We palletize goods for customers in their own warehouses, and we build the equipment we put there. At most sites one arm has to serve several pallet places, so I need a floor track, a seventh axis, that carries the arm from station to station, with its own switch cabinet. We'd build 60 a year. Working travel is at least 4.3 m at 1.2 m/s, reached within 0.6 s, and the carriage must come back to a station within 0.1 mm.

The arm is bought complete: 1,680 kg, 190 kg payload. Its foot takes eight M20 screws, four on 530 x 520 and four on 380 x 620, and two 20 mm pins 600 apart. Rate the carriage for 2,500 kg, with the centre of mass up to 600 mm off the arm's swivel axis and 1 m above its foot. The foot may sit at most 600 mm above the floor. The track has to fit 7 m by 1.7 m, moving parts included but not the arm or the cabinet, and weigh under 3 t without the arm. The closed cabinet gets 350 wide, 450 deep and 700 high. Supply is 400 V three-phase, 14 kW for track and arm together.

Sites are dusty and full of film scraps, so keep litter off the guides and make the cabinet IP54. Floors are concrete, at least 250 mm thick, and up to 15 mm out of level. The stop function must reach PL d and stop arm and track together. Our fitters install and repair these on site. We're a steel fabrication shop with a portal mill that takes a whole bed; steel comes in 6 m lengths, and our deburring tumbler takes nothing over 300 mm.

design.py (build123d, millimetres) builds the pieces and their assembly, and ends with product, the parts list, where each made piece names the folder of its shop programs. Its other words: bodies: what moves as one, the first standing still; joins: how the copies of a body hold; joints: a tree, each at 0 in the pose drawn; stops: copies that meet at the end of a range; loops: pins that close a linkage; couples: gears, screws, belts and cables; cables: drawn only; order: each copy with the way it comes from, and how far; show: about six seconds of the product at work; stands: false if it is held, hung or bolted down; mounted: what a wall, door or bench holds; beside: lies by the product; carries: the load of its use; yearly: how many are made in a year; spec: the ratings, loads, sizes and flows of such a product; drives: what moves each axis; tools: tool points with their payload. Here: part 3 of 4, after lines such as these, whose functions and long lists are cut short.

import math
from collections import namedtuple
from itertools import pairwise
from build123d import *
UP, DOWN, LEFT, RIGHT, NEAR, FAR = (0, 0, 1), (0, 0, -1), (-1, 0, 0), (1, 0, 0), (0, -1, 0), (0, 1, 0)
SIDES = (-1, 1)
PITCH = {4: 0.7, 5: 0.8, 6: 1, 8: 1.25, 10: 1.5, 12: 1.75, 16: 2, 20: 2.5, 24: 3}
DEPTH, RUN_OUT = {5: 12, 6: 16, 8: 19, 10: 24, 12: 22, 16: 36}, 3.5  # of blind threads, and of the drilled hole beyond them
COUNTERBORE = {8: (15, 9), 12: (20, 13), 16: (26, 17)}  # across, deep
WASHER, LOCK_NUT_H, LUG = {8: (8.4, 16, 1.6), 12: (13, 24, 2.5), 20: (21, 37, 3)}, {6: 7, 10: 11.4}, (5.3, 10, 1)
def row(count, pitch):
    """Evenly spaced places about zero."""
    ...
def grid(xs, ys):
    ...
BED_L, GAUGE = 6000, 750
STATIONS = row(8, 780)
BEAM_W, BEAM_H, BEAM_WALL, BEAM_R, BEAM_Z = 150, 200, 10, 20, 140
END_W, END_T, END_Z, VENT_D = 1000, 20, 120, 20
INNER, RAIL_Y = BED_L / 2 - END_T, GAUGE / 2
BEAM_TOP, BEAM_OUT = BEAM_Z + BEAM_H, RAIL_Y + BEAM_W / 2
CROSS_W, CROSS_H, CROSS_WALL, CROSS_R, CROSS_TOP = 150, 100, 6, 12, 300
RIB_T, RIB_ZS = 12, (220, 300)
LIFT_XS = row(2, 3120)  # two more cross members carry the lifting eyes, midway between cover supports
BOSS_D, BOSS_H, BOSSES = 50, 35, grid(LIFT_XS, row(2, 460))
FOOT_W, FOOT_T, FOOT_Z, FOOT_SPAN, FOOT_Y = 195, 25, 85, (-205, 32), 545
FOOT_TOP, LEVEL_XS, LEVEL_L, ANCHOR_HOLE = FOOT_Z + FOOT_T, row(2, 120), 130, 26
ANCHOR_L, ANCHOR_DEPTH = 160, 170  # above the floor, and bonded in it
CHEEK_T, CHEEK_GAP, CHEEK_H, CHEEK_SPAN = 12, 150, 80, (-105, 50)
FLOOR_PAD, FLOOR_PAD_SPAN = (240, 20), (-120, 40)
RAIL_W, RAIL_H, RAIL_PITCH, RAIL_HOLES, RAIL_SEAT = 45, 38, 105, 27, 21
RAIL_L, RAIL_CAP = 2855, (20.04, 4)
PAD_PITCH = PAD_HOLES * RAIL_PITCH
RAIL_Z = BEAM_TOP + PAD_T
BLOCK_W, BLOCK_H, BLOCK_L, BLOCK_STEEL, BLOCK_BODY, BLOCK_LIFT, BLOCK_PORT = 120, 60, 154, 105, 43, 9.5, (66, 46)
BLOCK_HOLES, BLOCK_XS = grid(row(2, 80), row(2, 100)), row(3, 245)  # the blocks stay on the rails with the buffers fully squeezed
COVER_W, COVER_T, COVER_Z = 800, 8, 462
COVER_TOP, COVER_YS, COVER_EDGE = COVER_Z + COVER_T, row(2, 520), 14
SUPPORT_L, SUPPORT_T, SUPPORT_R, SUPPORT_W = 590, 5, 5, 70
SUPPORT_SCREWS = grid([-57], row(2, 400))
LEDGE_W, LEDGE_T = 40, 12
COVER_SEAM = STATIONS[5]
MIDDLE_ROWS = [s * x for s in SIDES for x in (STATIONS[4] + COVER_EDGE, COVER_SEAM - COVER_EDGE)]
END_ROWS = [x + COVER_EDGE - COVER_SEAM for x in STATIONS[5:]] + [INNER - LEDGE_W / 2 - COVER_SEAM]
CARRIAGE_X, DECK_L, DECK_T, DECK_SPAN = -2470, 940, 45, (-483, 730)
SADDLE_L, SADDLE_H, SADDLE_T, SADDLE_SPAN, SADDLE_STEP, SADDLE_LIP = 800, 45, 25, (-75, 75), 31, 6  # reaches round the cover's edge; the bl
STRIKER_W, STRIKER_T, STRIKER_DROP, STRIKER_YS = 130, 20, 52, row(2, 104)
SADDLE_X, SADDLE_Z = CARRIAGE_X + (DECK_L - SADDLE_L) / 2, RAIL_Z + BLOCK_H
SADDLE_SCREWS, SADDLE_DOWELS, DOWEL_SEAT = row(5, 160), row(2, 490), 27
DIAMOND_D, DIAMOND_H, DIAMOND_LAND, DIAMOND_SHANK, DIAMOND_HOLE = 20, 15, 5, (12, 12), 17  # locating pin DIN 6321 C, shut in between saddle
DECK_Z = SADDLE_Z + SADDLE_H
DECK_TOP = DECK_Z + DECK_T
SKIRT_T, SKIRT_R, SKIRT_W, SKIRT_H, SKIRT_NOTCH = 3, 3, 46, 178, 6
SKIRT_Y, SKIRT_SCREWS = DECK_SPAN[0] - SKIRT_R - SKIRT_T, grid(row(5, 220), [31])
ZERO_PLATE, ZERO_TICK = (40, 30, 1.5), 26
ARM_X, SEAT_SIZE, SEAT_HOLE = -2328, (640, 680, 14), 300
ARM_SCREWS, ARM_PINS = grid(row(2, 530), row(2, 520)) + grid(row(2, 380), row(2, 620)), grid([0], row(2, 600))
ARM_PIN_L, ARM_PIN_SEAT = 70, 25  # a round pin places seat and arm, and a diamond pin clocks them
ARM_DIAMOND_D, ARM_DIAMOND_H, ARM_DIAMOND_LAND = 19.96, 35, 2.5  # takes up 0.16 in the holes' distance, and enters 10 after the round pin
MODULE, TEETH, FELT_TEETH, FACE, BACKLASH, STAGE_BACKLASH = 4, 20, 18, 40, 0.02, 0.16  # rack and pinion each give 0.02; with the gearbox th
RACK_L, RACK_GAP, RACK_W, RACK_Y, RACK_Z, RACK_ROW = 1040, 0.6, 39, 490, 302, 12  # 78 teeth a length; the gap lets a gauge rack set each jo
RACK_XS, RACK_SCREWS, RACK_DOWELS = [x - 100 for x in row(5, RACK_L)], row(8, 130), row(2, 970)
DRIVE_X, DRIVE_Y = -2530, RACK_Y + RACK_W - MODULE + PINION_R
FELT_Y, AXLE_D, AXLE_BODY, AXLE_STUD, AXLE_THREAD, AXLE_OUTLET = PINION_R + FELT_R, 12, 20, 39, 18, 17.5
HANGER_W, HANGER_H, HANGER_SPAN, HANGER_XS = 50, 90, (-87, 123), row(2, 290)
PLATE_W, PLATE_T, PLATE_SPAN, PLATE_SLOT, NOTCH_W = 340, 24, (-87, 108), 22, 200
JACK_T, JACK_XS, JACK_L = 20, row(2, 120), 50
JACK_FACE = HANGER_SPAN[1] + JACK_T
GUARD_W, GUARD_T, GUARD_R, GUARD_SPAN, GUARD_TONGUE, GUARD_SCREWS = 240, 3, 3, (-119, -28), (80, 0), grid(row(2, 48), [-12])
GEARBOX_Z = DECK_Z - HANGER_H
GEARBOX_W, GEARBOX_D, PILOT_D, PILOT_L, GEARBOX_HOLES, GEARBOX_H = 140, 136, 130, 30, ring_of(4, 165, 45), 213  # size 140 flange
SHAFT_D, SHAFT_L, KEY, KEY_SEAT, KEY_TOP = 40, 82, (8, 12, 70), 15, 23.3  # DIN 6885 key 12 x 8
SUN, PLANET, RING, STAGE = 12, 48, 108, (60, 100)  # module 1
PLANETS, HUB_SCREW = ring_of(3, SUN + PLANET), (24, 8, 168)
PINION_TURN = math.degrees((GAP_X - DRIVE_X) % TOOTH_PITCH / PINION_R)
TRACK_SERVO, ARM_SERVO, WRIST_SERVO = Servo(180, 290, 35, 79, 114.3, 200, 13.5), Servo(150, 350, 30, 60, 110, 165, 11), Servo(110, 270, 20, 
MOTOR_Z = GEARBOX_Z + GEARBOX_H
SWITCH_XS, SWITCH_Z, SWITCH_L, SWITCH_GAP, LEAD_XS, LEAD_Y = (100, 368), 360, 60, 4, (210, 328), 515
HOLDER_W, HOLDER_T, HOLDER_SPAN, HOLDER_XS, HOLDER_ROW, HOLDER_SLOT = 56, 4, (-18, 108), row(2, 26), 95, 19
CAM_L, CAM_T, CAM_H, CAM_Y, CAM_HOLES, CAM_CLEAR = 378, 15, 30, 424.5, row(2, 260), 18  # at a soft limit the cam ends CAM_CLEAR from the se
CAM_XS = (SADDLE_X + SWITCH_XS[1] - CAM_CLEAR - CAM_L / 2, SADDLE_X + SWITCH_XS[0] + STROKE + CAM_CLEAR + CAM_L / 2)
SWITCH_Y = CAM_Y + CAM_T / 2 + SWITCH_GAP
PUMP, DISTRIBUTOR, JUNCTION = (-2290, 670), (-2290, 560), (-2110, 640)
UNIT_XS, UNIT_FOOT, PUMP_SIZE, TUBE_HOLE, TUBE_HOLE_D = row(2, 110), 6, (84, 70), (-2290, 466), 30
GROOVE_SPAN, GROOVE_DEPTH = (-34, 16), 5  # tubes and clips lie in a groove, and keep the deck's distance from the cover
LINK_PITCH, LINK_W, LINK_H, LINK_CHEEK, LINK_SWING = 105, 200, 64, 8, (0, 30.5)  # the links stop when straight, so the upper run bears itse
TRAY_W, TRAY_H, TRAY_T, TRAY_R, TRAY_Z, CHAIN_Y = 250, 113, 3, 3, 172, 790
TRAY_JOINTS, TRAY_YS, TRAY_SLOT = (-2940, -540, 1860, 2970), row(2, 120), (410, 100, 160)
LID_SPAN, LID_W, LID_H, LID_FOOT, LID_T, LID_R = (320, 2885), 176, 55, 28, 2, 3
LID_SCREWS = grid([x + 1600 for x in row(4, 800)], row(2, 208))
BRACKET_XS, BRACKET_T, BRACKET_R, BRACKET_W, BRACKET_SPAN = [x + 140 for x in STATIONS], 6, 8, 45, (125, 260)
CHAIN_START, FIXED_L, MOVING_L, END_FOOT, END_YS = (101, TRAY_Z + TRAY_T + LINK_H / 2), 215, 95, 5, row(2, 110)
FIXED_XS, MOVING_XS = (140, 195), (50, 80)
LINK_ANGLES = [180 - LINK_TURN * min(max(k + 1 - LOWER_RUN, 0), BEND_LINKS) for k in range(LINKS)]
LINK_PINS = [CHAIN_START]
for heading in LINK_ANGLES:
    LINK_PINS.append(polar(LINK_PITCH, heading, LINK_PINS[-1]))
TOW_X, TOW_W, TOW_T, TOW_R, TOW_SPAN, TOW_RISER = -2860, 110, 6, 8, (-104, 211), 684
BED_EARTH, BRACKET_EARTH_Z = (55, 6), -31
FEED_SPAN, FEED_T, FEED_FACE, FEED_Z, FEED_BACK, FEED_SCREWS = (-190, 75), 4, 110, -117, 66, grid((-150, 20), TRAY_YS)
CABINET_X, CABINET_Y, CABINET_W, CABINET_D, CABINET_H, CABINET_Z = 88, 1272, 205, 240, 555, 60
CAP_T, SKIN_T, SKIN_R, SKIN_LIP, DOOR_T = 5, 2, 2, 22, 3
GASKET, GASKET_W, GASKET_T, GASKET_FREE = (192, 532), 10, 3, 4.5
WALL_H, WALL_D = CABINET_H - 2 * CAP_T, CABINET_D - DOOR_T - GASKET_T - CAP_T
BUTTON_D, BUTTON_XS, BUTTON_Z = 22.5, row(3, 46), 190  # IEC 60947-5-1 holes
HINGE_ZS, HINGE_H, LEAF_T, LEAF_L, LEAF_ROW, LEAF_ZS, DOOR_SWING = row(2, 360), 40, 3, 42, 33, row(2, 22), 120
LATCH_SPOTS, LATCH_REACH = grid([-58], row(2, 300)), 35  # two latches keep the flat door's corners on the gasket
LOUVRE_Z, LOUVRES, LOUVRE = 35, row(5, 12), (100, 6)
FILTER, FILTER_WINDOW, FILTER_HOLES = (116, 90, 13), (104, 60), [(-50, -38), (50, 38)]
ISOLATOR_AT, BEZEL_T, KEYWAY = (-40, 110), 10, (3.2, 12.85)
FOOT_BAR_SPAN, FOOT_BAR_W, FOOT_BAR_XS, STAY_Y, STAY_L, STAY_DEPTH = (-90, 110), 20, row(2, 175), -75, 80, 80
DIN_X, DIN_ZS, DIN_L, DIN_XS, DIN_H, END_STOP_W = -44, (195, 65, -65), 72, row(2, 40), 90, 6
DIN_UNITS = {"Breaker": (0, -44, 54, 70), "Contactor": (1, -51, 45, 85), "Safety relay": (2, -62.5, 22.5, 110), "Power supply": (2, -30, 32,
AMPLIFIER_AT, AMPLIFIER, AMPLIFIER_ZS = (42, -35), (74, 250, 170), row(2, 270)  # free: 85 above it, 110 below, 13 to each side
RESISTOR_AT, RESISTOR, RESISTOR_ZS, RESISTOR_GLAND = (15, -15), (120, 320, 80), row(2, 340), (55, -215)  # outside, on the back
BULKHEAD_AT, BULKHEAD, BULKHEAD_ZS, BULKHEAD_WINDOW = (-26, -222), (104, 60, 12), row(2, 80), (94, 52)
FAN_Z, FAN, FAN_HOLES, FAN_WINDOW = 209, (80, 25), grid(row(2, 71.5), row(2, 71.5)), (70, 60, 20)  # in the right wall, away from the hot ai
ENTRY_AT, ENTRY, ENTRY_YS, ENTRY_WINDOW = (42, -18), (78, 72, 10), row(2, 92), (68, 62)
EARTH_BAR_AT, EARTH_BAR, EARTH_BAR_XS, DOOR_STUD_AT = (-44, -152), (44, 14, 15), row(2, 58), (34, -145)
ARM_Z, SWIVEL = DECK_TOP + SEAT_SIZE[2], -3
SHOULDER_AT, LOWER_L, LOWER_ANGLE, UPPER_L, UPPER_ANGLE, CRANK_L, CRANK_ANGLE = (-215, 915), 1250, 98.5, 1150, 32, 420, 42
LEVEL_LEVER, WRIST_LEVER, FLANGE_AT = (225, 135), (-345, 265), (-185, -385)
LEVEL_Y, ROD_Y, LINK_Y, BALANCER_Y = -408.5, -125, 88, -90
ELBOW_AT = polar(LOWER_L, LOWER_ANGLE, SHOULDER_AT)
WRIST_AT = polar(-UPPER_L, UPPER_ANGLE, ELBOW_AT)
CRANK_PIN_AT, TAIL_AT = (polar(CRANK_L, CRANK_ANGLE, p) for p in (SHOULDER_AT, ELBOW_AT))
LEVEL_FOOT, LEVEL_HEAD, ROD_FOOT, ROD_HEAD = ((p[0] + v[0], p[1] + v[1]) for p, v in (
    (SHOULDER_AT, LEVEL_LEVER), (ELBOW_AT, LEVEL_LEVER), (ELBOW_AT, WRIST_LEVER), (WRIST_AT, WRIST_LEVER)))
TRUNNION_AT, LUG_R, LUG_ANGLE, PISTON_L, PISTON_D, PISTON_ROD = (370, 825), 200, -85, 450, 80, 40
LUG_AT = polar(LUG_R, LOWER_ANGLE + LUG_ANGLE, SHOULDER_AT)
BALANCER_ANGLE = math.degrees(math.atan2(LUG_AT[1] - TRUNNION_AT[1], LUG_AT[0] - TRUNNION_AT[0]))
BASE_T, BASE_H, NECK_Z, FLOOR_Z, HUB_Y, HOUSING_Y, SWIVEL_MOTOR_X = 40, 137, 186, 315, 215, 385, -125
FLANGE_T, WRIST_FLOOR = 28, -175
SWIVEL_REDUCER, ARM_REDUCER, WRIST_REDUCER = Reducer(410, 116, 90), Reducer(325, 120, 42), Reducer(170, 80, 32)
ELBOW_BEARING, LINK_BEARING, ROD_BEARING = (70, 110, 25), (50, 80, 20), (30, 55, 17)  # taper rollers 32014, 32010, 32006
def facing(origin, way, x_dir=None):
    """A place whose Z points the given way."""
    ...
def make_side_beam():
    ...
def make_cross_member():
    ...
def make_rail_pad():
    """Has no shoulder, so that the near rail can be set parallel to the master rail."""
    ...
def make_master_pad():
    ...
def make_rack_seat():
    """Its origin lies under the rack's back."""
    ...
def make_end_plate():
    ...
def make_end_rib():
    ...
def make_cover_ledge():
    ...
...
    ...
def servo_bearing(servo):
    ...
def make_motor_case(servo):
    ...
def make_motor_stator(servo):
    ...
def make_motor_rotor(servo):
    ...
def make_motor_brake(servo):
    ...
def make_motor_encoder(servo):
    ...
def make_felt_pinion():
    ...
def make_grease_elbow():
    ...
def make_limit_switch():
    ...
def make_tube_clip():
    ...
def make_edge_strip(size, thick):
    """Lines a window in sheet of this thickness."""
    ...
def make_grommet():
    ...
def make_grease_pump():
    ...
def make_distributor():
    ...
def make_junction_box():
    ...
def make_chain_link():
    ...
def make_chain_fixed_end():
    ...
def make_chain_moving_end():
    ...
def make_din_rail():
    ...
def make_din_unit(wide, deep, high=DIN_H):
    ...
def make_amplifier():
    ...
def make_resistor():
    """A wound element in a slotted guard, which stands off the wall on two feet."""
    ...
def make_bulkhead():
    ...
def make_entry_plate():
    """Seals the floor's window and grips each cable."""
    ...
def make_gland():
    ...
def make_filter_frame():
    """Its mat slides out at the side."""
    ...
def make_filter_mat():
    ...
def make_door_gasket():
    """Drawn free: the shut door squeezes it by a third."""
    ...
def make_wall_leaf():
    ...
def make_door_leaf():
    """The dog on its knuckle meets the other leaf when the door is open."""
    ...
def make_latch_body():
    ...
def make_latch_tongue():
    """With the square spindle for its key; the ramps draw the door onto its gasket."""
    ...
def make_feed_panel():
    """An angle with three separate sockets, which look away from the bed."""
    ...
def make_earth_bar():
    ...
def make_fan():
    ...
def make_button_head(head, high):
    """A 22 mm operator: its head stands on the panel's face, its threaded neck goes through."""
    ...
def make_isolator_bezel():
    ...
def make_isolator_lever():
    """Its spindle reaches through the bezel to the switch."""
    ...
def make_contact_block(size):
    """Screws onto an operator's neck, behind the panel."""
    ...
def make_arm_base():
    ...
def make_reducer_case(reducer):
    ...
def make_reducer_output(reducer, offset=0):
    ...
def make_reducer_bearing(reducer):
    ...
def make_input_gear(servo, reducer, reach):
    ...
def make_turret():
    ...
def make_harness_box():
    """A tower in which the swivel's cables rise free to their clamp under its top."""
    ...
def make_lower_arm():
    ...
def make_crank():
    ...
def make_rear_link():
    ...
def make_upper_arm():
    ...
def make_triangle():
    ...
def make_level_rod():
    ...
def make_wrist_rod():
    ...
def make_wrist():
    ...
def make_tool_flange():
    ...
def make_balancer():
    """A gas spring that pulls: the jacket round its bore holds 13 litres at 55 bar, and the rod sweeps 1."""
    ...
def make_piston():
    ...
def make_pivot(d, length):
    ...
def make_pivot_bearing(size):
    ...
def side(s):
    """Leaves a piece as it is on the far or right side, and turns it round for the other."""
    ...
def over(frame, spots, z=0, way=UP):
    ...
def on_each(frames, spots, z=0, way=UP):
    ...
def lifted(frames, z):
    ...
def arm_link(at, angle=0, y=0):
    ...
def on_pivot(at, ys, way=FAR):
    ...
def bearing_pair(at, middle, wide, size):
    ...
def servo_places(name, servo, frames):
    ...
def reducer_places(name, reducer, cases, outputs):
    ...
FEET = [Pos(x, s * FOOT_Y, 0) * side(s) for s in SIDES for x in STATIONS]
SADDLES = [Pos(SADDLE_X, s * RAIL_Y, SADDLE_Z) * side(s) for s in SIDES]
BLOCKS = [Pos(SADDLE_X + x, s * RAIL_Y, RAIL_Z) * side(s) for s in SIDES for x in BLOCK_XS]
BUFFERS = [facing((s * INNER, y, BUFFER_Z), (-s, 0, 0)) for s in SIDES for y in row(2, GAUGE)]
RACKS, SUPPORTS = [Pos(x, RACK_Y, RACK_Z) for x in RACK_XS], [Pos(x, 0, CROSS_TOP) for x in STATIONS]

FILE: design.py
RAILS, CAMS = [Pos(0, y, RAIL_Z) * side(s) for y in row(2, GAUGE) for s in SIDES], [Pos(x, CAM_Y, BEAM_TOP) for x in CAM_XS]
MIDDLE_COVER, END_COVERS = Pos(0, 0, COVER_Z), [Pos(s * COVER_SEAM, 0, COVER_Z) * side(s) for s in SIDES]
HOLDERS, BRACKETS = [facing((SADDLE_X + x, BEAM_OUT + HOLDER_T, SWITCH_Z), NEAR) for x in SWITCH_XS], [Pos(x, CHAIN_Y, TRAY_Z) for x in BRACKET_XS]
DECK, DRIVE, FELT = Pos(CARRIAGE_X, 0, DECK_Z), Pos(DRIVE_X, DRIVE_Y, GEARBOX_Z), Pos(DRIVE_X, DRIVE_Y + FELT_Y, RACK_Z)
GEARS, MOTOR = DRIVE * Rot(0, 0, PINION_TURN), Pos(DRIVE_X, DRIVE_Y, MOTOR_Z)
PINION, AXLE = GEARS * Pos(0, 0, RACK_Z - GEARBOX_Z), FELT * Pos(0, 0, -0.5)
TRAY, CLIPS = Pos(0, CHAIN_Y, TRAY_Z), over(DECK, DECK_CLIPS, GROOVE_DEPTH, DOWN)
EARTHS = [BRACKETS[4] * facing((0, BED_EARTH[0], BRACKET_EARTH_Z), LEFT), *over(DECK, DECK_EARTH, DECK_T)]
CHAIN = [Pos(x, CHAIN_Y, z) * Rot(0, -angle, 0) for (x, z), angle in zip([CHAIN_START, *LINK_PINS], [180, *LINK_ANGLES, 0])]
CABINET = Pos(CABINET_X, CABINET_Y + CABINET_D / 2, CABINET_Z)
WALL_Y = (DOOR_T + GASKET_T - CAP_T) / 2
BACK, DOOR = (CABINET * facing((0, y, CABINET_H / 2), NEAR) for y in (CABINET_D / 2, DOOR_T - CABINET_D / 2))
HINGES = [CABINET * Pos(CABINET_W / 2 + LEAF_T, -CABINET_D / 2 - LEAF_T, CABINET_H / 2 + z) for z in HINGE_ZS]
OUTLET = CABINET * facing((CABINET_W / 2, WALL_Y, CABINET_H / 2 + FAN_Z), RIGHT)
LATCHES, FILTERS = over(DOOR, LATCH_SPOTS), [*over(DOOR, [(0, LOUVRE_Z)], 0, DOWN), OUTLET]
END_STOPS = [(s * max(s * x + wide / 2 for rail, x, wide, _ in DIN_UNITS.values() if rail == k) + s * END_STOP_W / 2, z) for k, z in enumerate(DIN_ZS) for s in SIDES]
ISOLATOR = CABINET * facing((-CABINET_W / 2, WALL_Y + ISOLATOR_AT[0], CABINET_H / 2 + ISOLATOR_AT[1]), LEFT, NEAR)
BASE = Pos(ARM_X, 0, ARM_Z)
TURRET = BASE * Rot(0, 0, SWIVEL)
LOWER_ARM, UPPER_ARM, WRIST = arm_link(SHOULDER_AT, LOWER_ANGLE), arm_link(ELBOW_AT, UPPER_ANGLE), arm_link(WRIST_AT)
SHOULDERS = [TURRET * facing((SHOULDER_AT[0], s * HUB_Y, SHOULDER_AT[1]), (0, s, 0), (s, 0, 0)) for s in SIDES]
ARM_MOTORS = [TURRET * Pos(SWIVEL_MOTOR_X, 0, FLOOR_Z) * side(-1), *lifted(SHOULDERS, HOUSING_Y - HUB_Y)]
FLANGE, WRIST_MOTOR = WRIST * Pos(FLANGE_AT[0], 0, FLANGE_AT[1]), WRIST * Pos(FLANGE_AT[0], 0, WRIST_FLOOR)

AT = {
    "Side beam": [Pos(0, y, BEAM_Z + BEAM_H / 2) for y in row(2, GAUGE)],
    "Cross member": over(Location(), grid(STATIONS + LIFT_XS, [0]), CROSS_TOP - CROSS_H / 2),
    "Rail pad": [Pos(x, -RAIL_Y, BEAM_TOP) for x in row(3, PAD_PITCH)],
    "Master pad": [Pos(x, RAIL_Y, BEAM_TOP) for x in row(3, PAD_PITCH)],
    "Rack seat": RACKS,
    "End plate": [facing((x, 0, END_Z), RIGHT) for x in (-BED_L / 2, INNER)],
    "End rib": [facing((u * INNER, v * BEAM_OUT, z), (0, 0, -u * v), (-u, 0, 0)) for u in SIDES for v in SIDES for z in RIB_ZS],
    "Cover ledge": [Pos(s * (INNER - LEDGE_W / 2), 0, COVER_Z) for s in SIDES],
    "Eye boss": over(Location(), BOSSES, CROSS_TOP),
    "Lifting eye": over(Location(), BOSSES, CROSS_TOP + BOSS_H),
    "Tray bracket": BRACKETS,
    "Foot plate": lifted(FEET, FOOT_Z),
    "Foot cheek": on_each(FEET, grid(row(2, CHEEK_GAP + CHEEK_T), [BEAM_OUT - FOOT_Y]), FOOT_TOP, RIGHT),
    "Foot web": on_each(FEET, [(0, BEAM_OUT - FOOT_Y - BEAM_R - CHEEK_T / 2)], FOOT_TOP, NEAR),
    "Floor pad": FEET,
    "Levelling screw": on_each(FEET, grid(LEVEL_XS, [0]), FLOOR_PAD[1] + LEVEL_L),
    "Levelling nut": on_each(FEET, grid(LEVEL_XS, [0]), FOOT_TOP),
    "Anchor": lifted(FEET, ANCHOR_L),
    "Anchor washer": lifted(FEET, FOOT_TOP),
    "Anchor nut": lifted(FEET, FOOT_TOP + WASHER[20][2]),
    "Zero plate": [facing((CARRIAGE_X, -BEAM_OUT, BEAM_TOP - BEAM_R - ZERO_PLATE[1] / 2 - 5), NEAR)],
    "Rail": RAILS,
    "Rail screw": on_each(RAILS, RAIL_SPOTS, RAIL_SEAT),
    "Rail cap": on_each(RAILS, RAIL_SPOTS, RAIL_H, DOWN),
    "Rack": RACKS,
    "Rack screw": on_each(RACKS, grid(RACK_SCREWS, [RACK_ROW]), RACK_W - COUNTERBORE[8][1]),
    "Rack dowel": on_each(RACKS, grid(RACK_DOWELS, [RACK_ROW]), RACK_W - 60),
    "Buffer": BUFFERS,
    "Buffer face": BUFFERS,
    "Buffer washer": on_each(BUFFERS, [(0, 0)], -END_T, DOWN),
    "Buffer screw": on_each(BUFFERS, [(0, 0)], -END_T - WASHER[12][2], DOWN),
    "Cam": CAMS,
    "Cam screw": on_each(CAMS, grid(CAM_HOLES, [0]), CAM_H),
    "Cover support": SUPPORTS,
    "Support screw": on_each(SUPPORTS, SUPPORT_SCREWS, SUPPORT_T),
    "Middle cover": [MIDDLE_COVER],
    "End cover": END_COVERS,
    "Cover screw": over(MIDDLE_COVER, grid(MIDDLE_ROWS, COVER_YS), COVER_T) + on_each(END_COVERS, grid(END_ROWS, COVER_YS), COVER_T),
    "Left tray": [Pos(TRAY_JOINTS[0], CHAIN_Y, TRAY_Z)],
    "Feed tray": [Pos(TRAY_JOINTS[1], CHAIN_Y, TRAY_Z)],
    "End tray": [Pos(TRAY_JOINTS[2], CHAIN_Y, TRAY_Z)],
    "Tray screw": on_each(BRACKETS, grid([BRACKET_ROW], TRAY_YS), TRAY_T),
    "Tray edging": [TRAY * Pos(TRAY_SLOT[0], 0)],
    "Tray lid": lifted([TRAY], TRAY_T),
    "Lid screw": over(TRAY, LID_SCREWS, TRAY_T + LID_T),
    "Feed panel": [TRAY],
    "Feed screw": over(TRAY, FEED_SCREWS, TRAY_T),
    "Tray nut": over(TRAY, TRAY_BOLTS, 0, DOWN) + over(TRAY, FEED_SCREWS, -FEED_T, DOWN),
    "Earth lug": EARTHS,
    "Earth screw": lifted(EARTHS, LUG[2]),
    "Chain fixed end": CHAIN[:1],
    "Chain link": CHAIN[1:-1],
    "Chain moving end": CHAIN[-1:],
    "Fixed end screw": over(CHAIN[0], grid([-x for x in FIXED_XS], END_YS), LINK_H / 2 - END_FOOT, DOWN),
    "Moving end screw": over(CHAIN[-1], grid(MOVING_XS, END_YS), -LINK_H / 2),
    "Guide block": BLOCKS,
    "Saddle": SADDLES,
    "Block screw": on_each(SADDLES, SADDLE_BLOCKS, SADDLE_SEAT),
    "Striker": [saddle * facing((x, 0, 0), RIGHT) for saddle in SADDLES for x in (-SADDLE_L / 2 - STRIKER_T, SADDLE_L / 2)],
    "Striker screw": [saddle * facing((x + s * STRIKER_T, y, z), (s, 0, 0)) for saddle in SADDLES for s in SIDES for x, y, z in SADDLE_ENDS[s]],
    "Switch holder": HOLDERS,
    "Holder screw": on_each(HOLDERS, grid(HOLDER_XS, [HOLDER_ROW]), 0, DOWN),
    "Limit switch": on_each(HOLDERS, [(0, 0)], BEAM_OUT + HOLDER_T - SWITCH_Y, DOWN),
    "Switch nut": on_each(HOLDERS, [(0, 0)], HOLDER_T) + on_each(HOLDERS, [(0, 0)], 0, DOWN),
    "Deck": [DECK],
    "Deck screw": over(DECK, DECK_SCREWS, DECK_T - COUNTERBORE[16][1]),
    "Deck dowel": over(DECK, [DECK_DOWEL], -DOWEL_SEAT),
    "Diamond pin": over(DECK, [DECK_DIAMOND]),
    "Tube clip": CLIPS,
    "Clip screw": lifted(CLIPS, 1),
    "Skirt": [Pos(CARRIAGE_X, SKIRT_Y, DECK_TOP)],
    "Skirt screw": over(DECK, DECK_SKIRT, DECK_T + SKIRT_T),
    "Tow bracket": [Pos(TOW_X, TOW_RISER, DECK_TOP)],
    "Tow screw": over(DECK, DECK_TOW, DECK_T + TOW_T),
    "Grease pump": [Pos(*PUMP, DECK_TOP)],
    "Distributor": [Pos(*DISTRIBUTOR, DECK_TOP)],
    "Junction box": [Pos(*JUNCTION, DECK_TOP)],
    "Unit screw": over(DECK, DECK_UNITS, DECK_T + UNIT_FOOT),
    "Hanger": over(DRIVE, grid(HANGER_XS, [0])),
    "Hanger screw": over(DECK, DECK_HANGERS, DECK_T - COUNTERBORE[12][1]),
    "Gearbox plate": [DRIVE],
    "Plate washer": over(DRIVE, PLATE_SLOTS, -PLATE_T, DOWN),
    "Plate screw": over(DRIVE, PLATE_SLOTS, -PLATE_T - WASHER[12][2], DOWN),
    "Jack bar": [DRIVE * facing((0, JACK_FACE, 0), NEAR)],
    "Jack bar screw": [DRIVE * facing((x, JACK_FACE, z), FAR) for x, z in JACK_HOLES],
    "Jack screw": [DRIVE * facing((x, PLATE_SPAN[1] + JACK_L, z), FAR) for x, z in JACK_TAPS],
    "Jack nut": [DRIVE * facing((x, JACK_FACE, z), FAR) for x, z in JACK_TAPS],
    "Pinion guard": [DRIVE],
    "Grommet": [DRIVE * facing((GUARD_W / 2, *GROMMET_AT), LEFT)],
    "Guard screw": [DRIVE * facing((x, JACK_FACE + GUARD_T, z), FAR) for x, z in GUARD_SCREWS],
    "Gearbox front": [DRIVE],
    "Gearbox ring": [GEARS],
    "Gearbox adapter": [DRIVE],
    "Gearbox carrier": [GEARS],
    "Gearbox planet": over(GEARS, PLANETS),
    "Gearbox sun": [DRIVE],
    "Hub screw": [DRIVE * facing(HUB_SCREW, FAR)],
    "Output bearing": [DRIVE * Pos(0, 0, z) for z in (-20, 22)],
    "Output seal": lifted([DRIVE], 1 - PILOT_L),
    "Input bearing": lifted([DRIVE], STAGE[1] + 4),

    "Gearbox screw": over(DRIVE, GEARBOX_HOLES, -PLATE_T, DOWN),
    "Key": lifted([GEARS], KEY_Z),
    "Pinion": [PINION],
    "Felt axle": [AXLE],
    "Axle nut": over(DRIVE, [(0, FELT_Y)]),
    "Felt pinion": [FELT * Rot(0, 0, -PINION_TURN * TEETH / FELT_TEETH)],
    "Grease elbow": over(AXLE, [(0, 0)], 0, DOWN),
    **servo_places("Track motor", TRACK_SERVO, [MOTOR]),
    "Motor screw": over(MOTOR, MOTOR_HOLES, levels(TRACK_SERVO)[0]),
    "Arm seat": [Pos(ARM_X, 0, DECK_TOP)],
    "Arm pin": over(DECK, DECK_PINS[:1], DECK_T - ARM_PIN_SEAT),
    "Arm diamond pin": [DECK * Pos(*DECK_PINS[1], DECK_T) * Rot(0, 0, 90)],
    "Arm washer": over(BASE, ARM_SCREWS, BASE_T),
    "Arm screw": over(BASE, ARM_SCREWS, BASE_T + WASHER[20][2]),
}
CABINET_AT = {
    "Cabinet floor": [CABINET],
    "Cabinet roof": lifted([CABINET], CABINET_H - CAP_T),
    "Cabinet foot": over(CABINET, grid(FOOT_BAR_XS, [0]), -CABINET_Z / 2),
    "Cabinet anchor": over(CABINET, STAYS, STAY_L - CABINET_Z),
    "Cabinet washer": over(CABINET, STAYS, CAP_T),
    "Cabinet nut": over(CABINET, STAYS, CAP_T + WASHER[8][2]),
    "Entry plate": over(CABINET, [ENTRY_AT], CAP_T),
    "Left wall": [CABINET * Pos(-CABINET_W / 2, WALL_Y, CABINET_H / 2)],
    "Right wall": [CABINET * Pos(CABINET_W / 2, WALL_Y, CABINET_H / 2) * Rot(0, 180, 0)],
    "Cabinet back": [BACK],
    "Cabinet door": [DOOR],
    "Cabinet sill": over(DOOR, grid([0], row(2, WALL_H - SKIN_LIP)), -GASKET_T - SKIN_T),
    "Door gasket": over(DOOR, [(0, 0)], 0, DOWN),
    "Wall leaf": HINGES,
    "Door leaf": HINGES,
    "Hinge screw": over(DOOR, DOOR_TAPS, DOOR_T + LEAF_T) + [hinge * facing((0, LEAF_ROW, z), RIGHT) for hinge in HINGES for z in LEAF_ZS],
    "Latch body": LATCHES,
    "Latch tongue": LATCHES,
    "Latch nut": lifted(LATCHES, DOOR_T),
    "Filter frame": FILTERS,
    "Filter mat": FILTERS,
    "Filter screw": on_each(FILTERS, FILTER_HOLES, FILTER[2]),
    "DIN rail": over(BACK, grid([DIN_X], DIN_ZS), CAP_T),
    **{name: over(BACK, [(x, DIN_ZS[rail])], CAP_T) for name, (rail, x, *_) in DIN_UNITS.items()},
    "End stop": over(BACK, END_STOPS, CAP_T),
    "Amplifier": over(BACK, [AMPLIFIER_AT], CAP_T),
    "Braking resistor": over(BACK, [RESISTOR_AT], 0, DOWN),
    "Resistor gland": over(BACK, [RESISTOR_GLAND], 0, DOWN),
    "Bulkhead": over(BACK, [BULKHEAD_AT], CAP_T),
    "Earth bar": over(BACK, [EARTH_BAR_AT], CAP_T),
    "Fan": over(OUTLET, [(0, 0)], -SKIN_T, DOWN),
    "DIN screw": over(BACK, DIN_TAPS, CAP_T + 1),
    "Panel screw": over(BACK, PANEL_TAPS, CAP_T + 3) + over(BACK, RESISTOR_TAPS, -3, DOWN) + over(CABINET, ENTRY_TAPS, CAP_T + 3),
    "Fan screw": over(OUTLET, FAN_HOLES),
    "Door stud": over(DOOR, [DOOR_STUD_AT], DOOR_T, DOWN),
    "Door lug": over(DOOR, [DOOR_STUD_AT], 0, DOWN),
    "Stud nut": over(DOOR, [DOOR_STUD_AT], -LUG[2], DOWN),
    **{name: over(DOOR, [(x, BUTTON_Z)], DOOR_T) for name, x in zip(("Power lamp", "Stop button", "Fault lamp"), BUTTON_XS)},
    "Contact block": over(DOOR, grid(BUTTON_XS, [BUTTON_Z]), 0, DOWN),
    "Isolator bezel": [ISOLATOR],
    "Isolator lever": [ISOLATOR],
    "Isolator": over(ISOLATOR, [(0, 0)], -SKIN_T, DOWN),
}
ARM_AT = {
    "Arm base": [BASE],
    **reducer_places("Swivel reducer", SWIVEL_REDUCER, over(BASE, [(0, 0)], NECK_Z, DOWN), over(TURRET, [(0, 0)], NECK_Z, DOWN)),
    "Turret": [TURRET],
    "Harness box": lifted([TURRET], FLOOR_Z),
    **servo_places("Arm motor", ARM_SERVO, ARM_MOTORS),
    "Input gear": ARM_MOTORS,
    **reducer_places("Shoulder reducer", ARM_REDUCER, SHOULDERS, SHOULDERS),
    "Lower arm": [LOWER_ARM],
    "Crank": [arm_link(SHOULDER_AT)],
    "Rear link": [arm_link(CRANK_PIN_AT, LOWER_ANGLE)],
    "Upper arm": [UPPER_ARM],
    "Triangle": [arm_link(ELBOW_AT)],
    "Level rod": [arm_link(LEVEL_FOOT, LOWER_ANGLE, LEVEL_Y)],
    "Wrist rod": [arm_link(ROD_FOOT, UPPER_ANGLE, ROD_Y)],
    "Wrist": [WRIST],
    **servo_places("Wrist motor", WRIST_SERVO, [WRIST_MOTOR]),
    "Wrist input gear": [WRIST_MOTOR],
    **reducer_places("Wrist reducer", WRIST_REDUCER, lifted([FLANGE], FLANGE_T), lifted([FLANGE], FLANGE_T)),
    "Tool flange": [FLANGE],
    "Balancer": [arm_link(TRUNNION_AT, BALANCER_ANGLE, BALANCER_Y)],
    "Balancer piston": [arm_link(LUG_AT, BALANCER_ANGLE, BALANCER_Y)],
    "Elbow pin": on_pivot(ELBOW_AT, [-224.5], NEAR),
    "Wrist pin": on_pivot(WRIST_AT, [-165], NEAR),
    "Link pin": on_pivot(CRANK_PIN_AT, [LINK_Y - 33.5], NEAR) + on_pivot(TAIL_AT, [LINK_Y + 33.5]),
    "Rod pin": [*on_pivot(LEVEL_FOOT, [LEVEL_Y - 23.5], NEAR), *on_pivot(LEVEL_HEAD, [LEVEL_Y - 23.5], NEAR), *on_pivot(ROD_FOOT, [ROD_Y + 28.5]),
                *on_pivot(ROD_HEAD, [ROD_Y - 28.5], NEAR), *on_pivot(LUG_AT, [BALANCER_Y - 65], NEAR)],
    "Elbow bearing": bearing_pair(ELBOW_AT, 0, 180, ELBOW_BEARING) + bearing_pair(ELBOW_AT, -190, 68, ELBOW_BEARING),
    "Link bearing": [place for at, y, wide in ((CRANK_PIN_AT, LINK_Y, 66), (TAIL_AT, LINK_Y, 66), (WRIST_AT, 0, 192)) for place in bearing_pair(at, y, wide, LINK_BEARING)],
    "Rod bearing": [place for at, y, wide in ((LEVEL_FOOT, LEVEL_Y, 46), (LEVEL_HEAD, LEVEL_Y, 46), (ROD_FOOT, ROD_Y, 56), (ROD_HEAD, ROD_Y, 56), (LUG_AT, BALANCER_Y, 56))
                    for place in bearing_pair(at, y, wide, ROD_BEARING)],
}
AT |= CABINET_AT | ARM_AT


def placed(name, piece):
    return [place * piece for place in AT[name]]


if __name__ == "__main__":
    assembly = Compound(children=[
        *placed("Side beam", make_side_beam()),  # Side beam
        *placed("Cross member", make_cross_member()),  # Cross member
        *placed("Rail pad", make_rail_pad()),  # Rail pad
        *placed("Master pad", make_master_pad()),  # Master pad
        *placed("Rack seat", make_rack_seat()),  # Rack seat
        *placed("End plate", make_end_plate()),  # End plate
        *placed("End rib", make_end_rib()),  # End rib
        *placed("Cover ledge", make_cover_ledge()),  # Cover ledge
        *placed("Eye boss", make_eye_boss()),  # Eye boss
        *placed("Lifting eye", make_lifting_eye()),  # Lifting eye
        *placed("Tray bracket", make_tray_bracket()),  # Tray bracket
        *placed("Foot plate", make_foot_plate()),  # Foot plate
        *placed("Foot cheek", make_foot_cheek()),  # Foot cheek
        *placed("Foot web", make_foot_web()),  # Foot web
        *placed("Floor pad", make_floor_pad()),  # Floor pad
        *placed("Levelling screw", make_bolt(24, LEVEL_L)),  # Levelling screw
        *placed("Levelling nut", make_nut(24)),  # Levelling nut
        *placed("Anchor", make_anchor(20, ANCHOR_L)),  # Anchor
        *placed("Anchor washer", make_ring(*WASHER[20])),  # Anchor washer
        *placed("Anchor nut", make_nut(20)),  # Anchor nut
        *placed("Zero plate", make_zero_plate()),  # Zero plate
        *placed("Rail", make_rail()),  # Rail
        *placed("Rail screw", make_cap_screw(12, 40)),  # Rail screw
        *placed("Rail cap", make_peg(*RAIL_CAP)),  # Rail cap
        *placed("Rack", make_rack()),  # Rack
        *placed("Rack screw", make_cap_screw(8, 45)),  # Rack screw
        *placed("Rack dowel", make_dowel(8, 60)),  # Rack dowel
        *placed("Buffer", make_buffer()),  # Buffer
        *placed("Buffer face", make_buffer_face()),  # Buffer face
        *placed("Buffer washer", make_ring(*WASHER[12])),  # Buffer washer
        *placed("Buffer screw", make_cap_screw(12, 40)),  # Buffer screw
        *placed("Cam", make_cam()),  # Cam
        *placed("Cam screw", make_button_screw(6, 40)),  # Cam screw
        *placed("Cover support", make_cover_support()),  # Cover support
        *placed("Support screw", make_cap_screw(6, 12)),  # Support screw
        *placed("Middle cover", make_middle_cover()),  # Middle cover
        *placed("End cover", make_end_cover()),  # End cover
        *placed("Cover screw", make_sunk_screw(16)),  # Cover screw
        *placed("Left tray", make_left_tray()),  # Left tray
        *placed("Feed tray", make_feed_tray()),  # Feed tray
        *placed("End tray", make_end_tray()),  # End tray
        *placed("Tray screw", make_button_screw(6, 10)),  # Tray screw
        *placed("Tray edging", make_edge_strip(TRAY_SLOT[1:], TRAY_T)),  # Tray edging
        *placed("Tray lid", make_tray_lid()),  # Tray lid
        *placed("Lid screw", make_button_screw(6, 12)),  # Lid screw
        *placed("Feed panel", make_feed_panel()),  # Feed panel
        *placed("Feed screw", make_button_screw(6, 16)),  # Feed screw
        *placed("Tray nut", make_lock_nut(6)),  # Tray nut
        *placed("Earth lug", make_ring(*LUG)),  # Earth lug
        *placed("Earth screw", make_button_screw(5, 8)),  # Earth screw
        *placed("Chain fixed end", make_chain_fixed_end()),  # Chain fixed end
        *placed("Chain link", make_chain_link()),  # Chain link
        *placed("Chain moving end", make_chain_moving_end()),  # Chain moving end
        *placed("Fixed end screw", make_cap_screw(6, 16)),  # Fixed end screw
        *placed("Moving end screw", make_cap_screw(6, 12)),  # Moving end screw
        *placed("Guide block", make_guide_block()),  # Guide block
        *placed("Saddle", make_saddle()),  # Saddle
        *placed("Block screw", make_cap_screw(12, 30)),  # Block screw
        *placed("Striker", make_striker()),  # Striker
        *placed("Striker screw", make_cap_screw(12, 35)),  # Striker screw
        *placed("Switch holder", make_switch_holder()),  # Switch holder
        *placed("Holder screw", make_cap_screw(6, 12)),  # Holder screw
        *placed("Limit switch", make_limit_switch()),  # Limit switch
        *placed("Switch nut", make_nut(18, 24, 4)),  # Switch nut
        *placed("Deck", make_deck()),  # Deck
        *placed("Deck screw", make_cap_screw(16, 50)),  # Deck screw
        *placed("Deck dowel", make_dowel(12, 70)),  # Deck dowel
        *placed("Diamond pin", make_diamond_pin(DIAMOND_D, DIAMOND_H, DIAMOND_LAND, DIAMOND_SHANK)),  # Diamond pin
        *placed("Tube clip", make_tube_clip()),  # Tube clip
        *placed("Clip screw", make_button_screw(5, 8)),  # Clip screw
        *placed("Skirt", make_skirt()),  # Skirt
        *placed("Skirt screw", make_button_screw(6, 16)),  # Skirt screw
        *placed("Tow bracket", make_tow_bracket()),  # Tow bracket
        *placed("Tow screw", make_cap_screw(10, 25)),  # Tow screw
        *placed("Grease pump", make_grease_pump()),  # Grease pump
        *placed("Distributor", make_distributor()),  # Distributor
        *placed("Junction box", make_junction_box()),  # Junction box
        *placed("Unit screw", make_cap_screw(6, 20)),  # Unit screw
        *placed("Hanger", make_hanger()),  # Hanger
        *placed("Hanger screw", make_cap_screw(12, 50)),  # Hanger screw
        *placed("Gearbox plate", make_gearbox_plate()),  # Gearbox plate
        *placed("Plate washer", make_ring(*WASHER[12])),  # Plate washer
        *placed("Plate screw", make_cap_screw(12, 45)),  # Plate screw
        *placed("Jack bar", make_jack_bar()),  # Jack bar
        *placed("Jack bar screw", make_cap_screw(12, 35)),  # Jack bar screw
        *placed("Jack screw", make_bolt(12, JACK_L)),  # Jack screw
        *placed("Jack nut", make_nut(12)),  # Jack nut
        *placed("Pinion guard", make_pinion_guard()),  # Pinion guard
        *placed("Grommet", make_grommet()),  # Grommet
        *placed("Guard screw", make_button_screw(6, 10)),  # Guard screw
        *placed("Gearbox front", make_gearbox_front()),  # Gearbox front
        *placed("Gearbox ring", make_gearbox_ring()),  # Gearbox ring
        *placed("Gearbox adapter", make_gearbox_adapter()),  # Gearbox adapter
        *placed("Gearbox carrier", make_gearbox_carrier()),  # Gearbox carrier
        *placed("Gearbox planet", make_gearbox_planet()),  # Gearbox planet
        *placed("Gearbox sun", make_gearbox_sun()),  # Gearbox sun
        *placed("Hub screw", make_cap_screw(6, 20)),  # Hub screw
        *placed("Output bearing", make_ring(55, 90, 23)),  # Output bearing
        *placed("Output seal", make_output_seal()),  # Output seal
        *placed("Input bearing", make_ring(25, 62, 17)),  # Input bearing
        *placed("Gearbox screw", make_cap_screw(10, 40)),  # Gearbox screw
        *placed("Key", make_key()),  # Key
        *placed("Pinion", make_pinion()),  # Pinion
        *placed("Felt axle", make_felt_axle()),  # Felt axle
        *placed("Axle nut", make_lock_nut(10)),  # Axle nut
        *placed("Felt pinion", make_felt_pinion()),  # Felt pinion
        *placed("Grease elbow", make_grease_elbow()),  # Grease elbow
        *placed("Track motor case", make_motor_case(TRACK_SERVO)),  # Track motor case
        *placed("Track motor stator", make_motor_stator(TRACK_SERVO)),  # Track motor stator
        *placed("Track motor rotor", make_motor_rotor(TRACK_SERVO)),  # Track motor rotor
        *placed("Track motor brake", make_motor_brake(TRACK_SERVO)),  # Track motor brake
        *placed("Track motor encoder", make_motor_encoder(TRACK_SERVO)),  # Track motor encoder
        *placed("Track motor bearing", make_ring(*servo_bearing(TRACK_SERVO))),  # Track motor bearing
        *placed("Motor screw", make_cap_screw(12, 40)),  # Motor screw
        *placed("Arm seat", make_arm_seat()),  # Arm seat
        *placed("Arm pin", make_dowel(20, ARM_PIN_L)),  # Arm pin
        *placed("Arm diamond pin", make_diamond_pin(ARM_DIAMOND_D, ARM_DIAMOND_H, ARM_DIAMOND_LAND, (20, ARM_PIN_SEAT))),  # Arm diamond pin
        *placed("Arm washer", make_ring(*WASHER[20])),  # Arm washer
        *placed("Arm screw", make_cap_screw(20, 90)),  # Arm screw
        *placed("Cabinet floor", make_cabinet_floor()),  # Cabinet floor
        *placed("Cabinet roof", make_cabinet_roof()),  # Cabinet roof
        *placed("Cabinet foot", make_cabinet_foot()),  # Cabinet foot
        *placed("Cabinet anchor", make_anchor(8, STAY_L)),  # Cabinet anchor
        *placed("Cabinet washer", make_ring(*WASHER[8])),  # Cabinet washer
        *placed("Cabinet nut", make_nut(8)),  # Cabinet nut
        *placed("Entry plate", make_entry_plate()),  # Entry plate
        *placed("Left wall", make_left_wall()),  # Left wall
        *placed("Right wall", make_right_wall()),  # Right wall
        *placed("Cabinet back", make_cabinet_back()),  # Cabinet back
        *placed("Cabinet door", make_cabinet_door()),  # Cabinet door
        *placed("Cabinet sill", make_cabinet_sill()),  # Cabinet sill
        *placed("Door gasket", make_door_gasket()),  # Door gasket
        *placed("Wall leaf", make_wall_leaf()),  # Wall leaf
        *placed("Door leaf", make_door_leaf()),  # Door leaf
        *placed("Hinge screw", make_button_screw(4, 6)),  # Hinge screw
        *placed("Latch body", make_latch_body()),  # Latch body
        *placed("Latch tongue", make_latch_tongue()),  # Latch tongue
        *placed("Latch nut", make_nut(22, 27, 5)),  # Latch nut
        *placed("Filter frame", make_filter_frame()),  # Filter frame
        *placed("Filter mat", make_filter_mat()),  # Filter mat
        *placed("Filter screw", make_button_screw(4, 16)),  # Filter screw
        *placed("DIN rail", make_din_rail()),  # DIN rail
        *placed("Breaker", make_din_unit(*DIN_UNITS["Breaker"][2:])),  # Breaker
        *placed("Contactor", make_din_unit(*DIN_UNITS["Contactor"][2:])),  # Contactor
        *placed("Safety relay", make_din_unit(*DIN_UNITS["Safety relay"][2:])),  # Safety relay
        *placed("Power supply", make_din_unit(*DIN_UNITS["Power supply"][2:])),  # Power supply
        *placed("End stop", make_din_unit(END_STOP_W, 35, 44)),  # End stop
        *placed("Amplifier", make_amplifier()),  # Amplifier
        *placed("Braking resistor", make_resistor()),  # Braking resistor
        *placed("Resistor gland", make_gland()),  # Resistor gland
        *placed("Bulkhead", make_bulkhead()),  # Bulkhead
        *placed("Earth bar", make_earth_bar()),  # Earth bar
        *placed("Fan", make_fan()),  # Fan
        *placed("DIN screw", make_button_screw(5, 6)),  # DIN screw
        *placed("Panel screw", make_button_screw(5, 8)),  # Panel screw
        *placed("Fan screw", make_button_screw(4, 10)),  # Fan screw
        *placed("Door stud", make_peg(5, 10)),  # Door stud
        *placed("Door lug", make_ring(*LUG)),  # Door lug
        *placed("Stud nut", make_nut(5)),  # Stud nut
        *placed("Power lamp", make_button_head(26, 20)),  # Power lamp
        *placed("Stop button", make_button_head(40, 36)),  # Stop button
        *placed("Fault lamp", make_button_head(26, 20)),  # Fault lamp
        *placed("Contact block", make_contact_block(30)),  # Contact block
        *placed("Isolator bezel", make_isolator_bezel()),  # Isolator bezel
        *placed("Isolator lever", make_isolator_lever()),  # Isolator lever
        *placed("Isolator", make_contact_block(50)),  # Isolator
        *placed("Arm base", make_arm_base()),  # Arm base
        *placed("Swivel reducer case", make_reducer_case(SWIVEL_REDUCER)),  # Swivel reducer case
        *placed("Swivel reducer output", make_reducer_output(SWIVEL_REDUCER, SWIVEL_MOTOR_X)),  # Swivel reducer output
        *placed("Swivel reducer bearing", make_reducer_bearing(SWIVEL_REDUCER)),  # Swivel reducer bearing
        *placed("Turret", make_turret()),  # Turret
        *placed("Harness box", make_harness_box()),  # Harness box
        *placed("Arm motor case", make_motor_case(ARM_SERVO)),  # Arm motor case
        *placed("Arm motor stator", make_motor_stator(ARM_SERVO)),  # Arm motor stator
        *placed("Arm motor rotor", make_motor_rotor(ARM_SERVO)),  # Arm motor rotor
        *placed("Arm motor brake", make_motor_brake(ARM_SERVO)),  # Arm motor brake
        *placed("Arm motor encoder", make_motor_encoder(ARM_SERVO)),  # Arm motor encoder
        *placed("Arm motor bearing", make_ring(*servo_bearing(ARM_SERVO))),  # Arm motor bearing
        *placed("Input gear", make_input_gear(ARM_SERVO, ARM_REDUCER, 153)),  # Input gear
        *placed("Shoulder reducer case", make_reducer_case(ARM_REDUCER)),  # Shoulder reducer case
        *placed("Shoulder reducer output", make_reducer_output(ARM_REDUCER)),  # Shoulder reducer output
        *placed("Shoulder reducer bearing", make_reducer_bearing(ARM_REDUCER)),  # Shoulder reducer bearing
        *placed("Lower arm", make_lower_arm()),  # Lower arm
        *placed("Crank", make_crank()),  # Crank
        *placed("Rear link", make_rear_link()),  # Rear link
        *placed("Upper arm", make_upper_arm()),  # Upper arm
        *placed("Triangle", make_triangle()),  # Triangle
        *placed("Level rod", make_level_rod()),  # Level rod
        *placed("Wrist rod", make_wrist_rod()),  # Wrist rod
        *placed("Wrist", make_wrist()),  # Wrist
        *placed("Wrist motor case", make_motor_case(WRIST_SERVO)),  # Wrist motor case
        *placed("Wrist motor stator", make_motor_stator(WRIST_SERVO)),  # Wrist motor stator
        *placed("Wrist motor rotor", make_motor_rotor(WRIST_SERVO)),  # Wrist motor rotor
        *placed("Wrist motor brake", make_motor_brake(WRIST_SERVO)),  # Wrist motor brake
        *placed("Wrist motor encoder", make_motor_encoder(WRIST_SERVO)),  # Wrist motor encoder
        *placed("Wrist motor bearing", make_ring(*servo_bearing(WRIST_SERVO))),  # Wrist motor bearing
        *placed("Wrist input gear", make_input_gear(WRIST_SERVO, WRIST_REDUCER, 170)),  # Wrist input gear
        *placed("Wrist reducer case", make_reducer_case(WRIST_REDUCER)),  # Wrist reducer case
        *placed("Wrist reducer output", make_reducer_output(WRIST_REDUCER)),  # Wrist reducer output
        *placed("Wrist reducer bearing", make_reducer_bearing(WRIST_REDUCER)),  # Wrist reducer bearing
        *placed("Tool flange", make_tool_flange()),  # Tool flange
        *placed("Balancer", make_balancer()),  # Balancer
        *placed("Balancer piston", make_piston()),  # Balancer piston
        *placed("Elbow pin", make_pivot(ELBOW_BEARING[0], 376)),  # Elbow pin
        *placed("Wrist pin", make_pivot(LINK_BEARING[0], 330)),  # Wrist pin
        *placed("Link pin", make_pivot(LINK_BEARING[0], 160)),  # Link pin
        *placed("Rod pin", make_pivot(ROD_BEARING[0], 110)),  # Rod pin
        *placed("Elbow bearing", make_pivot_bearing(ELBOW_BEARING)),  # Elbow bearing
        *placed("Link bearing", make_pivot_bearing(LINK_BEARING)),  # Link bearing
        *placed("Rod bearing", make_pivot_bearing(ROD_BEARING)),  # Rod bearing
    ])


# The product

def every(*names):
    return [f"{name}-{k + 1}" for name in names for k in range(len(AT[name]))]


def some(name, *numbers):
    return [f"{name}-{k}" for k in numbers]


def spot(frame, x=0, y=0, z=0):
    return tuple((frame * Pos(x, y, z)).position)


def made(material, finish, *names):
    return {name: {"folder": name.lower().replace(" ", "_"), "material": material, "finish": finish} for name in names}


def bought(unit, material, finish, *names, **more):
    return {name: {"bought": unit, "material": material, "finish": finish, **more} for name in names}


def thread(male, d, start, end, pitch=None):
    return {"male": male, "d": d, "pitch": pitch or PITCH[d], "from": start, "to": end}


def tapped(d, spots, span, pitch=None):
    return [thread(False, d, (*at, span[0]), (*at, span[1]), pitch) for at in spots]


def stud(d, length, pitch=None):
    return [thread(True, d, (0, 0, 0), (0, 0, -length), pitch)]


def servo_parts(unit, name, paint):
    return (bought(unit, "aluminium A356", paint, f"{name} case") | bought(unit, "electrical steel M400-50A", "copper", f"{name} stator") | bought(unit, "steel C45", "steel", f"{name} rotor")
            | bought(unit, "steel C45", "blackened steel", f"{name} brake") | bought(unit, "PBT-GF30", "black plastic", f"{name} encoder") | bought(unit, "bearing steel 100Cr6", "steel", f"{name} bearing"))


def servo_fixed(name, k, count=1):
    """The parts of the k-th of so many motors that don't turn."""
    return [f"{name} {part}-{k}" for part in ("case", "stator", "brake", "encoder")] + some(f"{name} bearing", k, k + count)


S235, S355, DC01 = "mild steel S235", "structural steel S355", "steel DC01"
GREEN, GREY, BLUE, SLATE, PALE = "#3a9d48 paint", "#999f9f paint", "#2456c0 paint", "#7c7e92 paint", "#e2e8f8 paint"
WELDED = ["Side beam", "Cross member", "Rail pad", "Master pad", "Rack seat", "End plate", "End rib", "Cover ledge", "Eye boss", "Foot plate", "Foot cheek", "Foot web"]
GEARBOX = "planetary gearbox 10:1, size 140, 400 N m peak, 3 arcmin"
GEARBOX_FIXED = every("Gearbox front", "Gearbox ring", "Gearbox adapter", "Output bearing", "Output seal", "Input bearing")
SERVO = "AC servo motor 400 V 5 kW 3000 rpm, 16 / 48 N m, with 24 V brake and multi-turn absolute encoder"
ARM = "four-axis palletizing arm, 190 kg payload, with AC servo motors (3 x 5.5 kW, 1.3 kW, 400 V, to 4000 rpm, brakes, absolute encoders), cycloidal reducers and gas balancer"
BUFFER = "cellular polyurethane buffer 100 x 120 with steel face, M12 inside, 1.95 kJ"
HINGE, LOCK = "screw-on corner hinge, 120 degrees", "quarter-turn latch 22 mm with square key and its own detents, IP65"
FILTER_UNIT = "filter IP54, 116 x 90, with exchangeable G3 mat"
HANDLE = "rotary switch handle 22 mm with its own detents for off and on, lockable"
ENERGY_CHAIN = "energy chain, pitch 105, 168 x 46 inside"
# Cap screws are of grade 12.9, and all screws that have no lock nut go in with threadlocker; the standards' names don't say so
STANDARD = {
    "Levelling screw": "ISO4017 M24x130", "Levelling nut": "ISO4032 M24", "Anchor washer": "ISO7089 M20", "Anchor nut": "ISO4032 M20",
    "Rail screw": "ISO4762 M12x40", "Rack screw": "ISO4762 M8x45", "Rack dowel": "ISO2338 8x60", "Buffer washer": "ISO7089 M12", "Buffer screw": "ISO4762 M12x40",
    "Cam screw": "ISO7380 M6x40", "Support screw": "ISO4762 M6x12", "Cover screw": "ISO10642 M5x16", "Tray screw": "ISO7380 M6x10", "Lid screw": "ISO7380 M6x12",
    "Tray nut": "ISO7040 M6", "Fixed end screw": "ISO4762 M6x16", "Moving end screw": "ISO4762 M6x12", "Hinge screw": "ISO7380 M4x6", "Panel screw": "ISO7380 M5x8",
    "DIN screw": "ISO7380 M5x6", "Fan screw": "ISO7380 M4x10", "Earth screw": "ISO7380 M5x8", "Door stud": "STUD M5x10", "Stud nut": "ISO4032 M5",
    "Cabinet washer": "ISO7089 M8", "Cabinet nut": "ISO4032 M8", "Clip screw": "ISO7380 M5x8", "Guard screw": "ISO7380 M6x10",
    "Block screw": "ISO4762 M12x30", "Striker screw": "ISO4762 M12x35", "Holder screw": "ISO4762 M6x12", "Deck screw": "ISO4762 M16x50", "Deck dowel": "ISO2338 12x70",
    "Skirt screw": "ISO7380 M6x16", "Tow screw": "ISO4762 M10x25", "Unit screw": "ISO4762 M6x20", "Hanger screw": "ISO4762 M12x50", "Plate washer": "ISO7089 M12",
    "Plate screw": "ISO4762 M12x45", "Jack bar screw": "ISO4762 M12x35", "Jack screw": "ISO4017 M12x50", "Jack nut": "ISO4032 M12", "Gearbox screw": "ISO4762 M10x40",
    "Hub screw": "ISO4762 M6x20", "Axle nut": "ISO7040 M10", "Motor screw": "ISO4762 M12x40", "Arm pin": "ISO2338 20x70",
    "Arm washer": "ISO7089 M20", "Arm screw": "ISO4762 M20x90", "Feed screw": "ISO7380 M6x16", "Filter screw": "ISO7380 M4x16", "Resistor gland": "GLAND M16"}

PIECES = {
    **made(S355, GREEN, *WELDED),
    **made(S235, "zinc steel", "Floor pad", "Cover support", "Cam", "Switch holder"),
    **made(S235, PALE, "Middle cover", "End cover"),
    **made(S235, "#1f8f7f paint", "Left tray", "Feed tray"),
    **made(S235, SLATE, "End tray"),
    **made(DC01, "white paint", "Tray lid"),
    **made(S235, "#7d9fa1 paint", "Skirt"),
    **made(S235, "#6a6e70 paint", "Tow bracket", "Pinion guard"),
    **made(S355, GREY, "Deck", "Saddle", "Striker"),
    **made(S355, "#e6e6a8 paint", "Arm seat"),
    **made(S355, "blackened steel", "Hanger", "Gearbox plate", "Jack bar"),
    **made("free-cutting steel 11SMnPb30", "zinc steel", "Felt axle"),
    **made("stainless steel 304", "stainless steel", "Zero plate"),
    **made(S235, PALE, "Cabinet roof"),
    **made(S235, SLATE, "Cabinet floor", "Cabinet back"),
    **made(DC01, SLATE, "Left wall", "Right wall", "Cabinet sill", "Cabinet door"),
    **made(S235, GREEN, "Tray bracket", "Cabinet foot"),
    **{name: {"bought": size} for name, size in STANDARD.items()},
    **bought(f"bonded anchor: M20 rod {ANCHOR_L + ANCHOR_DEPTH} long with resin capsule, {ANCHOR_DEPTH} deep in the floor", "bolt steel 23MnB4", "zinc steel", "Anchor", threads=stud(20, ANCHOR_L)),
    **bought(f"bonded anchor: M8 rod {STAY_L + STAY_DEPTH} long with resin capsule, {STAY_DEPTH} deep in the floor", "bolt steel 23MnB4", "zinc steel", "Cabinet anchor", threads=stud(8, STAY_L)),
    **bought("swivel lifting eye M20, 2.3 t in any direction", "alloy steel 42CrMo4", "zinc steel", "Lifting eye", threads=stud(20, 30)),
    **bought("diamond locating pin DIN 6321 C 20 x 15, shank 12 n6, hardened and ground", "bearing steel 100Cr6", "steel", "Diamond pin"),
    **bought("diamond locating pin 20 e6 x 35, shank 20 m6 x 25, hardened and ground", "bearing steel 100Cr6", "steel", "Arm diamond pin"),
    **bought("helical rack, module 4, induction hardened and ground to quality 6", "steel C45", "steel", "Rack"),
    **bought("helical pinion, module 4, 20 teeth, case hardened and ground to quality 6, with keyed hub for shrinking on", "case-hardening steel 16MnCr5", "steel", "Pinion"),
    **bought("parallel key DIN 6885 A 12 x 8 x 70", "steel C45", "steel", "Key"),
    **bought("roller profile rail RA45, holes at 105, hardened and ground", "bearing steel 100Cr6", "steel", "Rail"),
    **bought("brass hole cap for a size 45 profile rail", "brass C360", "brass", "Rail cap"),
    **bought("flanged roller guide block RA45EM with wipers, preloaded, C 92.7 kN", "bearing steel 100Cr6", "steel", "Guide block", threads=tapped(12, BLOCK_HOLES, (BLOCK_H, 38))),
    **bought(BUFFER, "TPU", "#6b3a17 plastic", "Buffer", threads=tapped(12, [(0, 0)], (0, DEPTH[12]))),  # its steel foot isn't drawn
    **bought(BUFFER, S355, "#6b3a17 paint", "Buffer face"),
    **bought(GEARBOX, "ductile iron", "steel", "Gearbox front", threads=tapped(10, GEARBOX_HOLES, (0, 18))),
    **bought(GEARBOX, "alloy steel 42CrMo4", "blackened steel", "Gearbox ring"),
    **bought(GEARBOX, "aluminium 6061-T6", "aluminium", "Gearbox adapter", threads=tapped(12, MOTOR_HOLES, (GEARBOX_H, 183))),
    **bought(GEARBOX, "alloy steel 42CrMo4", "steel", "Gearbox carrier", threads=tapped(16, [(0, 0)], (-PILOT_L - SHAFT_L, DEPTH[16] - PILOT_L - SHAFT_L))),
    **bought(GEARBOX, "case-hardening steel 16MnCr5", "steel", "Gearbox planet"),
    **bought(GEARBOX, "case-hardening steel 16MnCr5", "steel", "Gearbox sun", threads=[thread(False, 6, (HUB_SCREW[0], -1, HUB_SCREW[2]), (HUB_SCREW[0], -16, HUB_SCREW[2]))]),
    **bought(GEARBOX, "bearing steel 100Cr6", "steel", "Output bearing", "Input bearing"),
    **bought(GEARBOX, "rubber FKM", "#b5532a rubber", "Output seal"),
    **servo_parts(SERVO, "Track motor", "black paint"),
    **bought("felt lubricating pinion, module 4, 18 teeth, left hand", "felt", "#d8d2bd felt", "Felt pinion"),
    **bought("push-in elbow M6 for 4 mm grease tube", "brass C360", "brass", "Grease elbow", threads=stud(6, 8)),
    **bought("grease pump 24 V 10 W with 250 ml cartridge and level switch", "PA6-GF30", "#c9a227 plastic", "Grease pump"),
    **bought("progressive grease distributor, 7 outlets", "aluminium 6061-T6", "aluminium", "Distributor"),

    **bought("clip for three 4 mm tubes", "galvanised steel DX51D", "zinc steel", "Tube clip"),
    **bought("self-gripping edge strip", "rubber EPDM", "black rubber", "Tray edging"),
    **bought("grommet 10 x 3 for a 4 mm tube", "rubber NBR", "black rubber", "Grommet"),
    **bought("connector panel for the arm's supply: power socket 24 B, 400 V 40 A, signal socket 10 B and air coupling, IP65", "aluminium A380", "grey paint", "Feed panel", grams=3200),
    **bought("ring terminal M5 with toothed washer", "copper", "tin", "Earth lug", "Door lug"),
    **bought("sensor junction box 24 V, IP67", "PC", "grey plastic", "Junction box", grams=350),
    **bought("inductive limit switch M18, 24 V, PNP, normally closed, 8 mm", "brass C360", "nickel", "Limit switch", threads=[thread(True, 18, (0, 0, 1), (0, 0, SWITCH_L - 8), 1)]),
    **bought("thin nut M18 x 1", "brass C360", "nickel", "Switch nut", threads=tapped(18, [(0, 0)], (0, 4), 1)),
    **bought(f"link of {ENERGY_CHAIN}, with dividers", "PA6-GF30", "#2c2c2e plastic", "Chain link"),
    **bought(f"fixed end bracket of {ENERGY_CHAIN}", "PA6-GF30", "#35e0d8 plastic", "Chain fixed end"),
    **bought(f"moving end bracket of {ENERGY_CHAIN}", "PA6-GF30", "#2c2c2e plastic", "Chain moving end"),
    **bought("top-hat rail EN 60715 35 x 7.5", "galvanised steel DX51D", "zinc steel", "DIN rail"),
    **bought("circuit breaker 400 V 20 A with DIN rail clip", "PA6 V0", "white plastic", "Breaker"),
    **bought("contactor 400 V 25 A, 24 V coil, with mirror contact and DIN rail clip", "PA6 V0", "grey plastic", "Contactor"),
    **bought("two-channel safety relay 24 V, PL e, with delayed contacts and DIN rail clip", "PA6 V0", "yellow plastic", "Safety relay"),
    **bought("power supply 400 V to 24 V 5 A with input fuses and DIN rail clip", "PC V0", "grey plastic", "Power supply"),
    **bought("end stop with DIN rail clip", "PA6 V0", "grey plastic", "End stop"),
    **bought("servo amplifier 400 V 5 kW, 12 A rated, 36 A peak, with mains filter, safe torque off, brake output and 15 kW braking chopper", "aluminium 6063-T6", "dark grey paint", "Amplifier", grams=4500),
    **bought("braking resistor 40 ohm, 1 kW lasting, 15 kW peak, IP54, in a guard, with thermal cut-out", "galvanised steel DX51D", "zinc steel", "Braking resistor", grams=4000),
    **bought("bulkhead connector IP65 with gasket: M40 for mains 400 V 32 A, M12 with 12 poles for the safety circuit, M12 for the fieldbus", "aluminium A380", "grey paint", "Bulkhead"),
    **bought("cable entry plate IP65 with gasket, five grommets and cord grip", "PA6-GF30", "black plastic", "Entry plate"),
    **bought(FILTER_UNIT, "ABS V0", "grey plastic", "Filter frame"),
    **bought(FILTER_UNIT, "felt", "white felt", "Filter mat"),
    **bought("self-adhesive door gasket of EPDM foam", "foam", "black rubber", "Door gasket"),
    **bought(HINGE, "zinc", SLATE, "Wall leaf", "Door leaf"),
    **bought(LOCK, "zinc", SLATE, "Latch body", threads=[thread(True, 22, (0, 0, 0), (0, 0, DOOR_T + 6), 1.5)]),
    **bought(LOCK, "zinc", "zinc steel", "Latch tongue"),
    **bought("ring nut M22 x 1.5", "zinc", SLATE, "Latch nut", threads=tapped(22, [(0, 0)], (0, 5), 1.5)),
    **bought("earth bar with five terminals", "brass C360", "brass", "Earth bar"),
    **bought("fan 80 x 80 x 25 with M4 inserts, 24 V 3 W, 70 m3/h", "PBT-GF30", "black plastic", "Fan", threads=tapped(4, FAN_HOLES, (0, 12))),
    **bought("pilot lamp head 22 mm, 24 V", "PC", "white plastic", "Power lamp", "Fault lamp", threads=stud(22, 14, 1)),
    **bought("emergency stop button head 22 mm", "PC", "red plastic", "Stop button", threads=stud(22, 14, 1)),
    **bought("contact and lamp block 24 V, two channels", "PA6 V0", "black plastic", "Contact block", threads=tapped(22, [(0, 0)], (0, 15), 1)),
    **bought(HANDLE, "PA6-GF30", "grey plastic", "Isolator bezel", threads=stud(22, 14, 1)),
    **bought(HANDLE, "PA6-GF30", "grey plastic", "Isolator lever"),
    **bought("isolator switch 400 V 32 A, three poles", "PA6 V0", "black plastic", "Isolator", threads=tapped(22, [(0, 0)], (0, 15), 1)),
    **bought(ARM, "bearing steel 100Cr6", "steel", *[name for name in ARM_AT if name.endswith(("bearing", "gear", "output"))]),
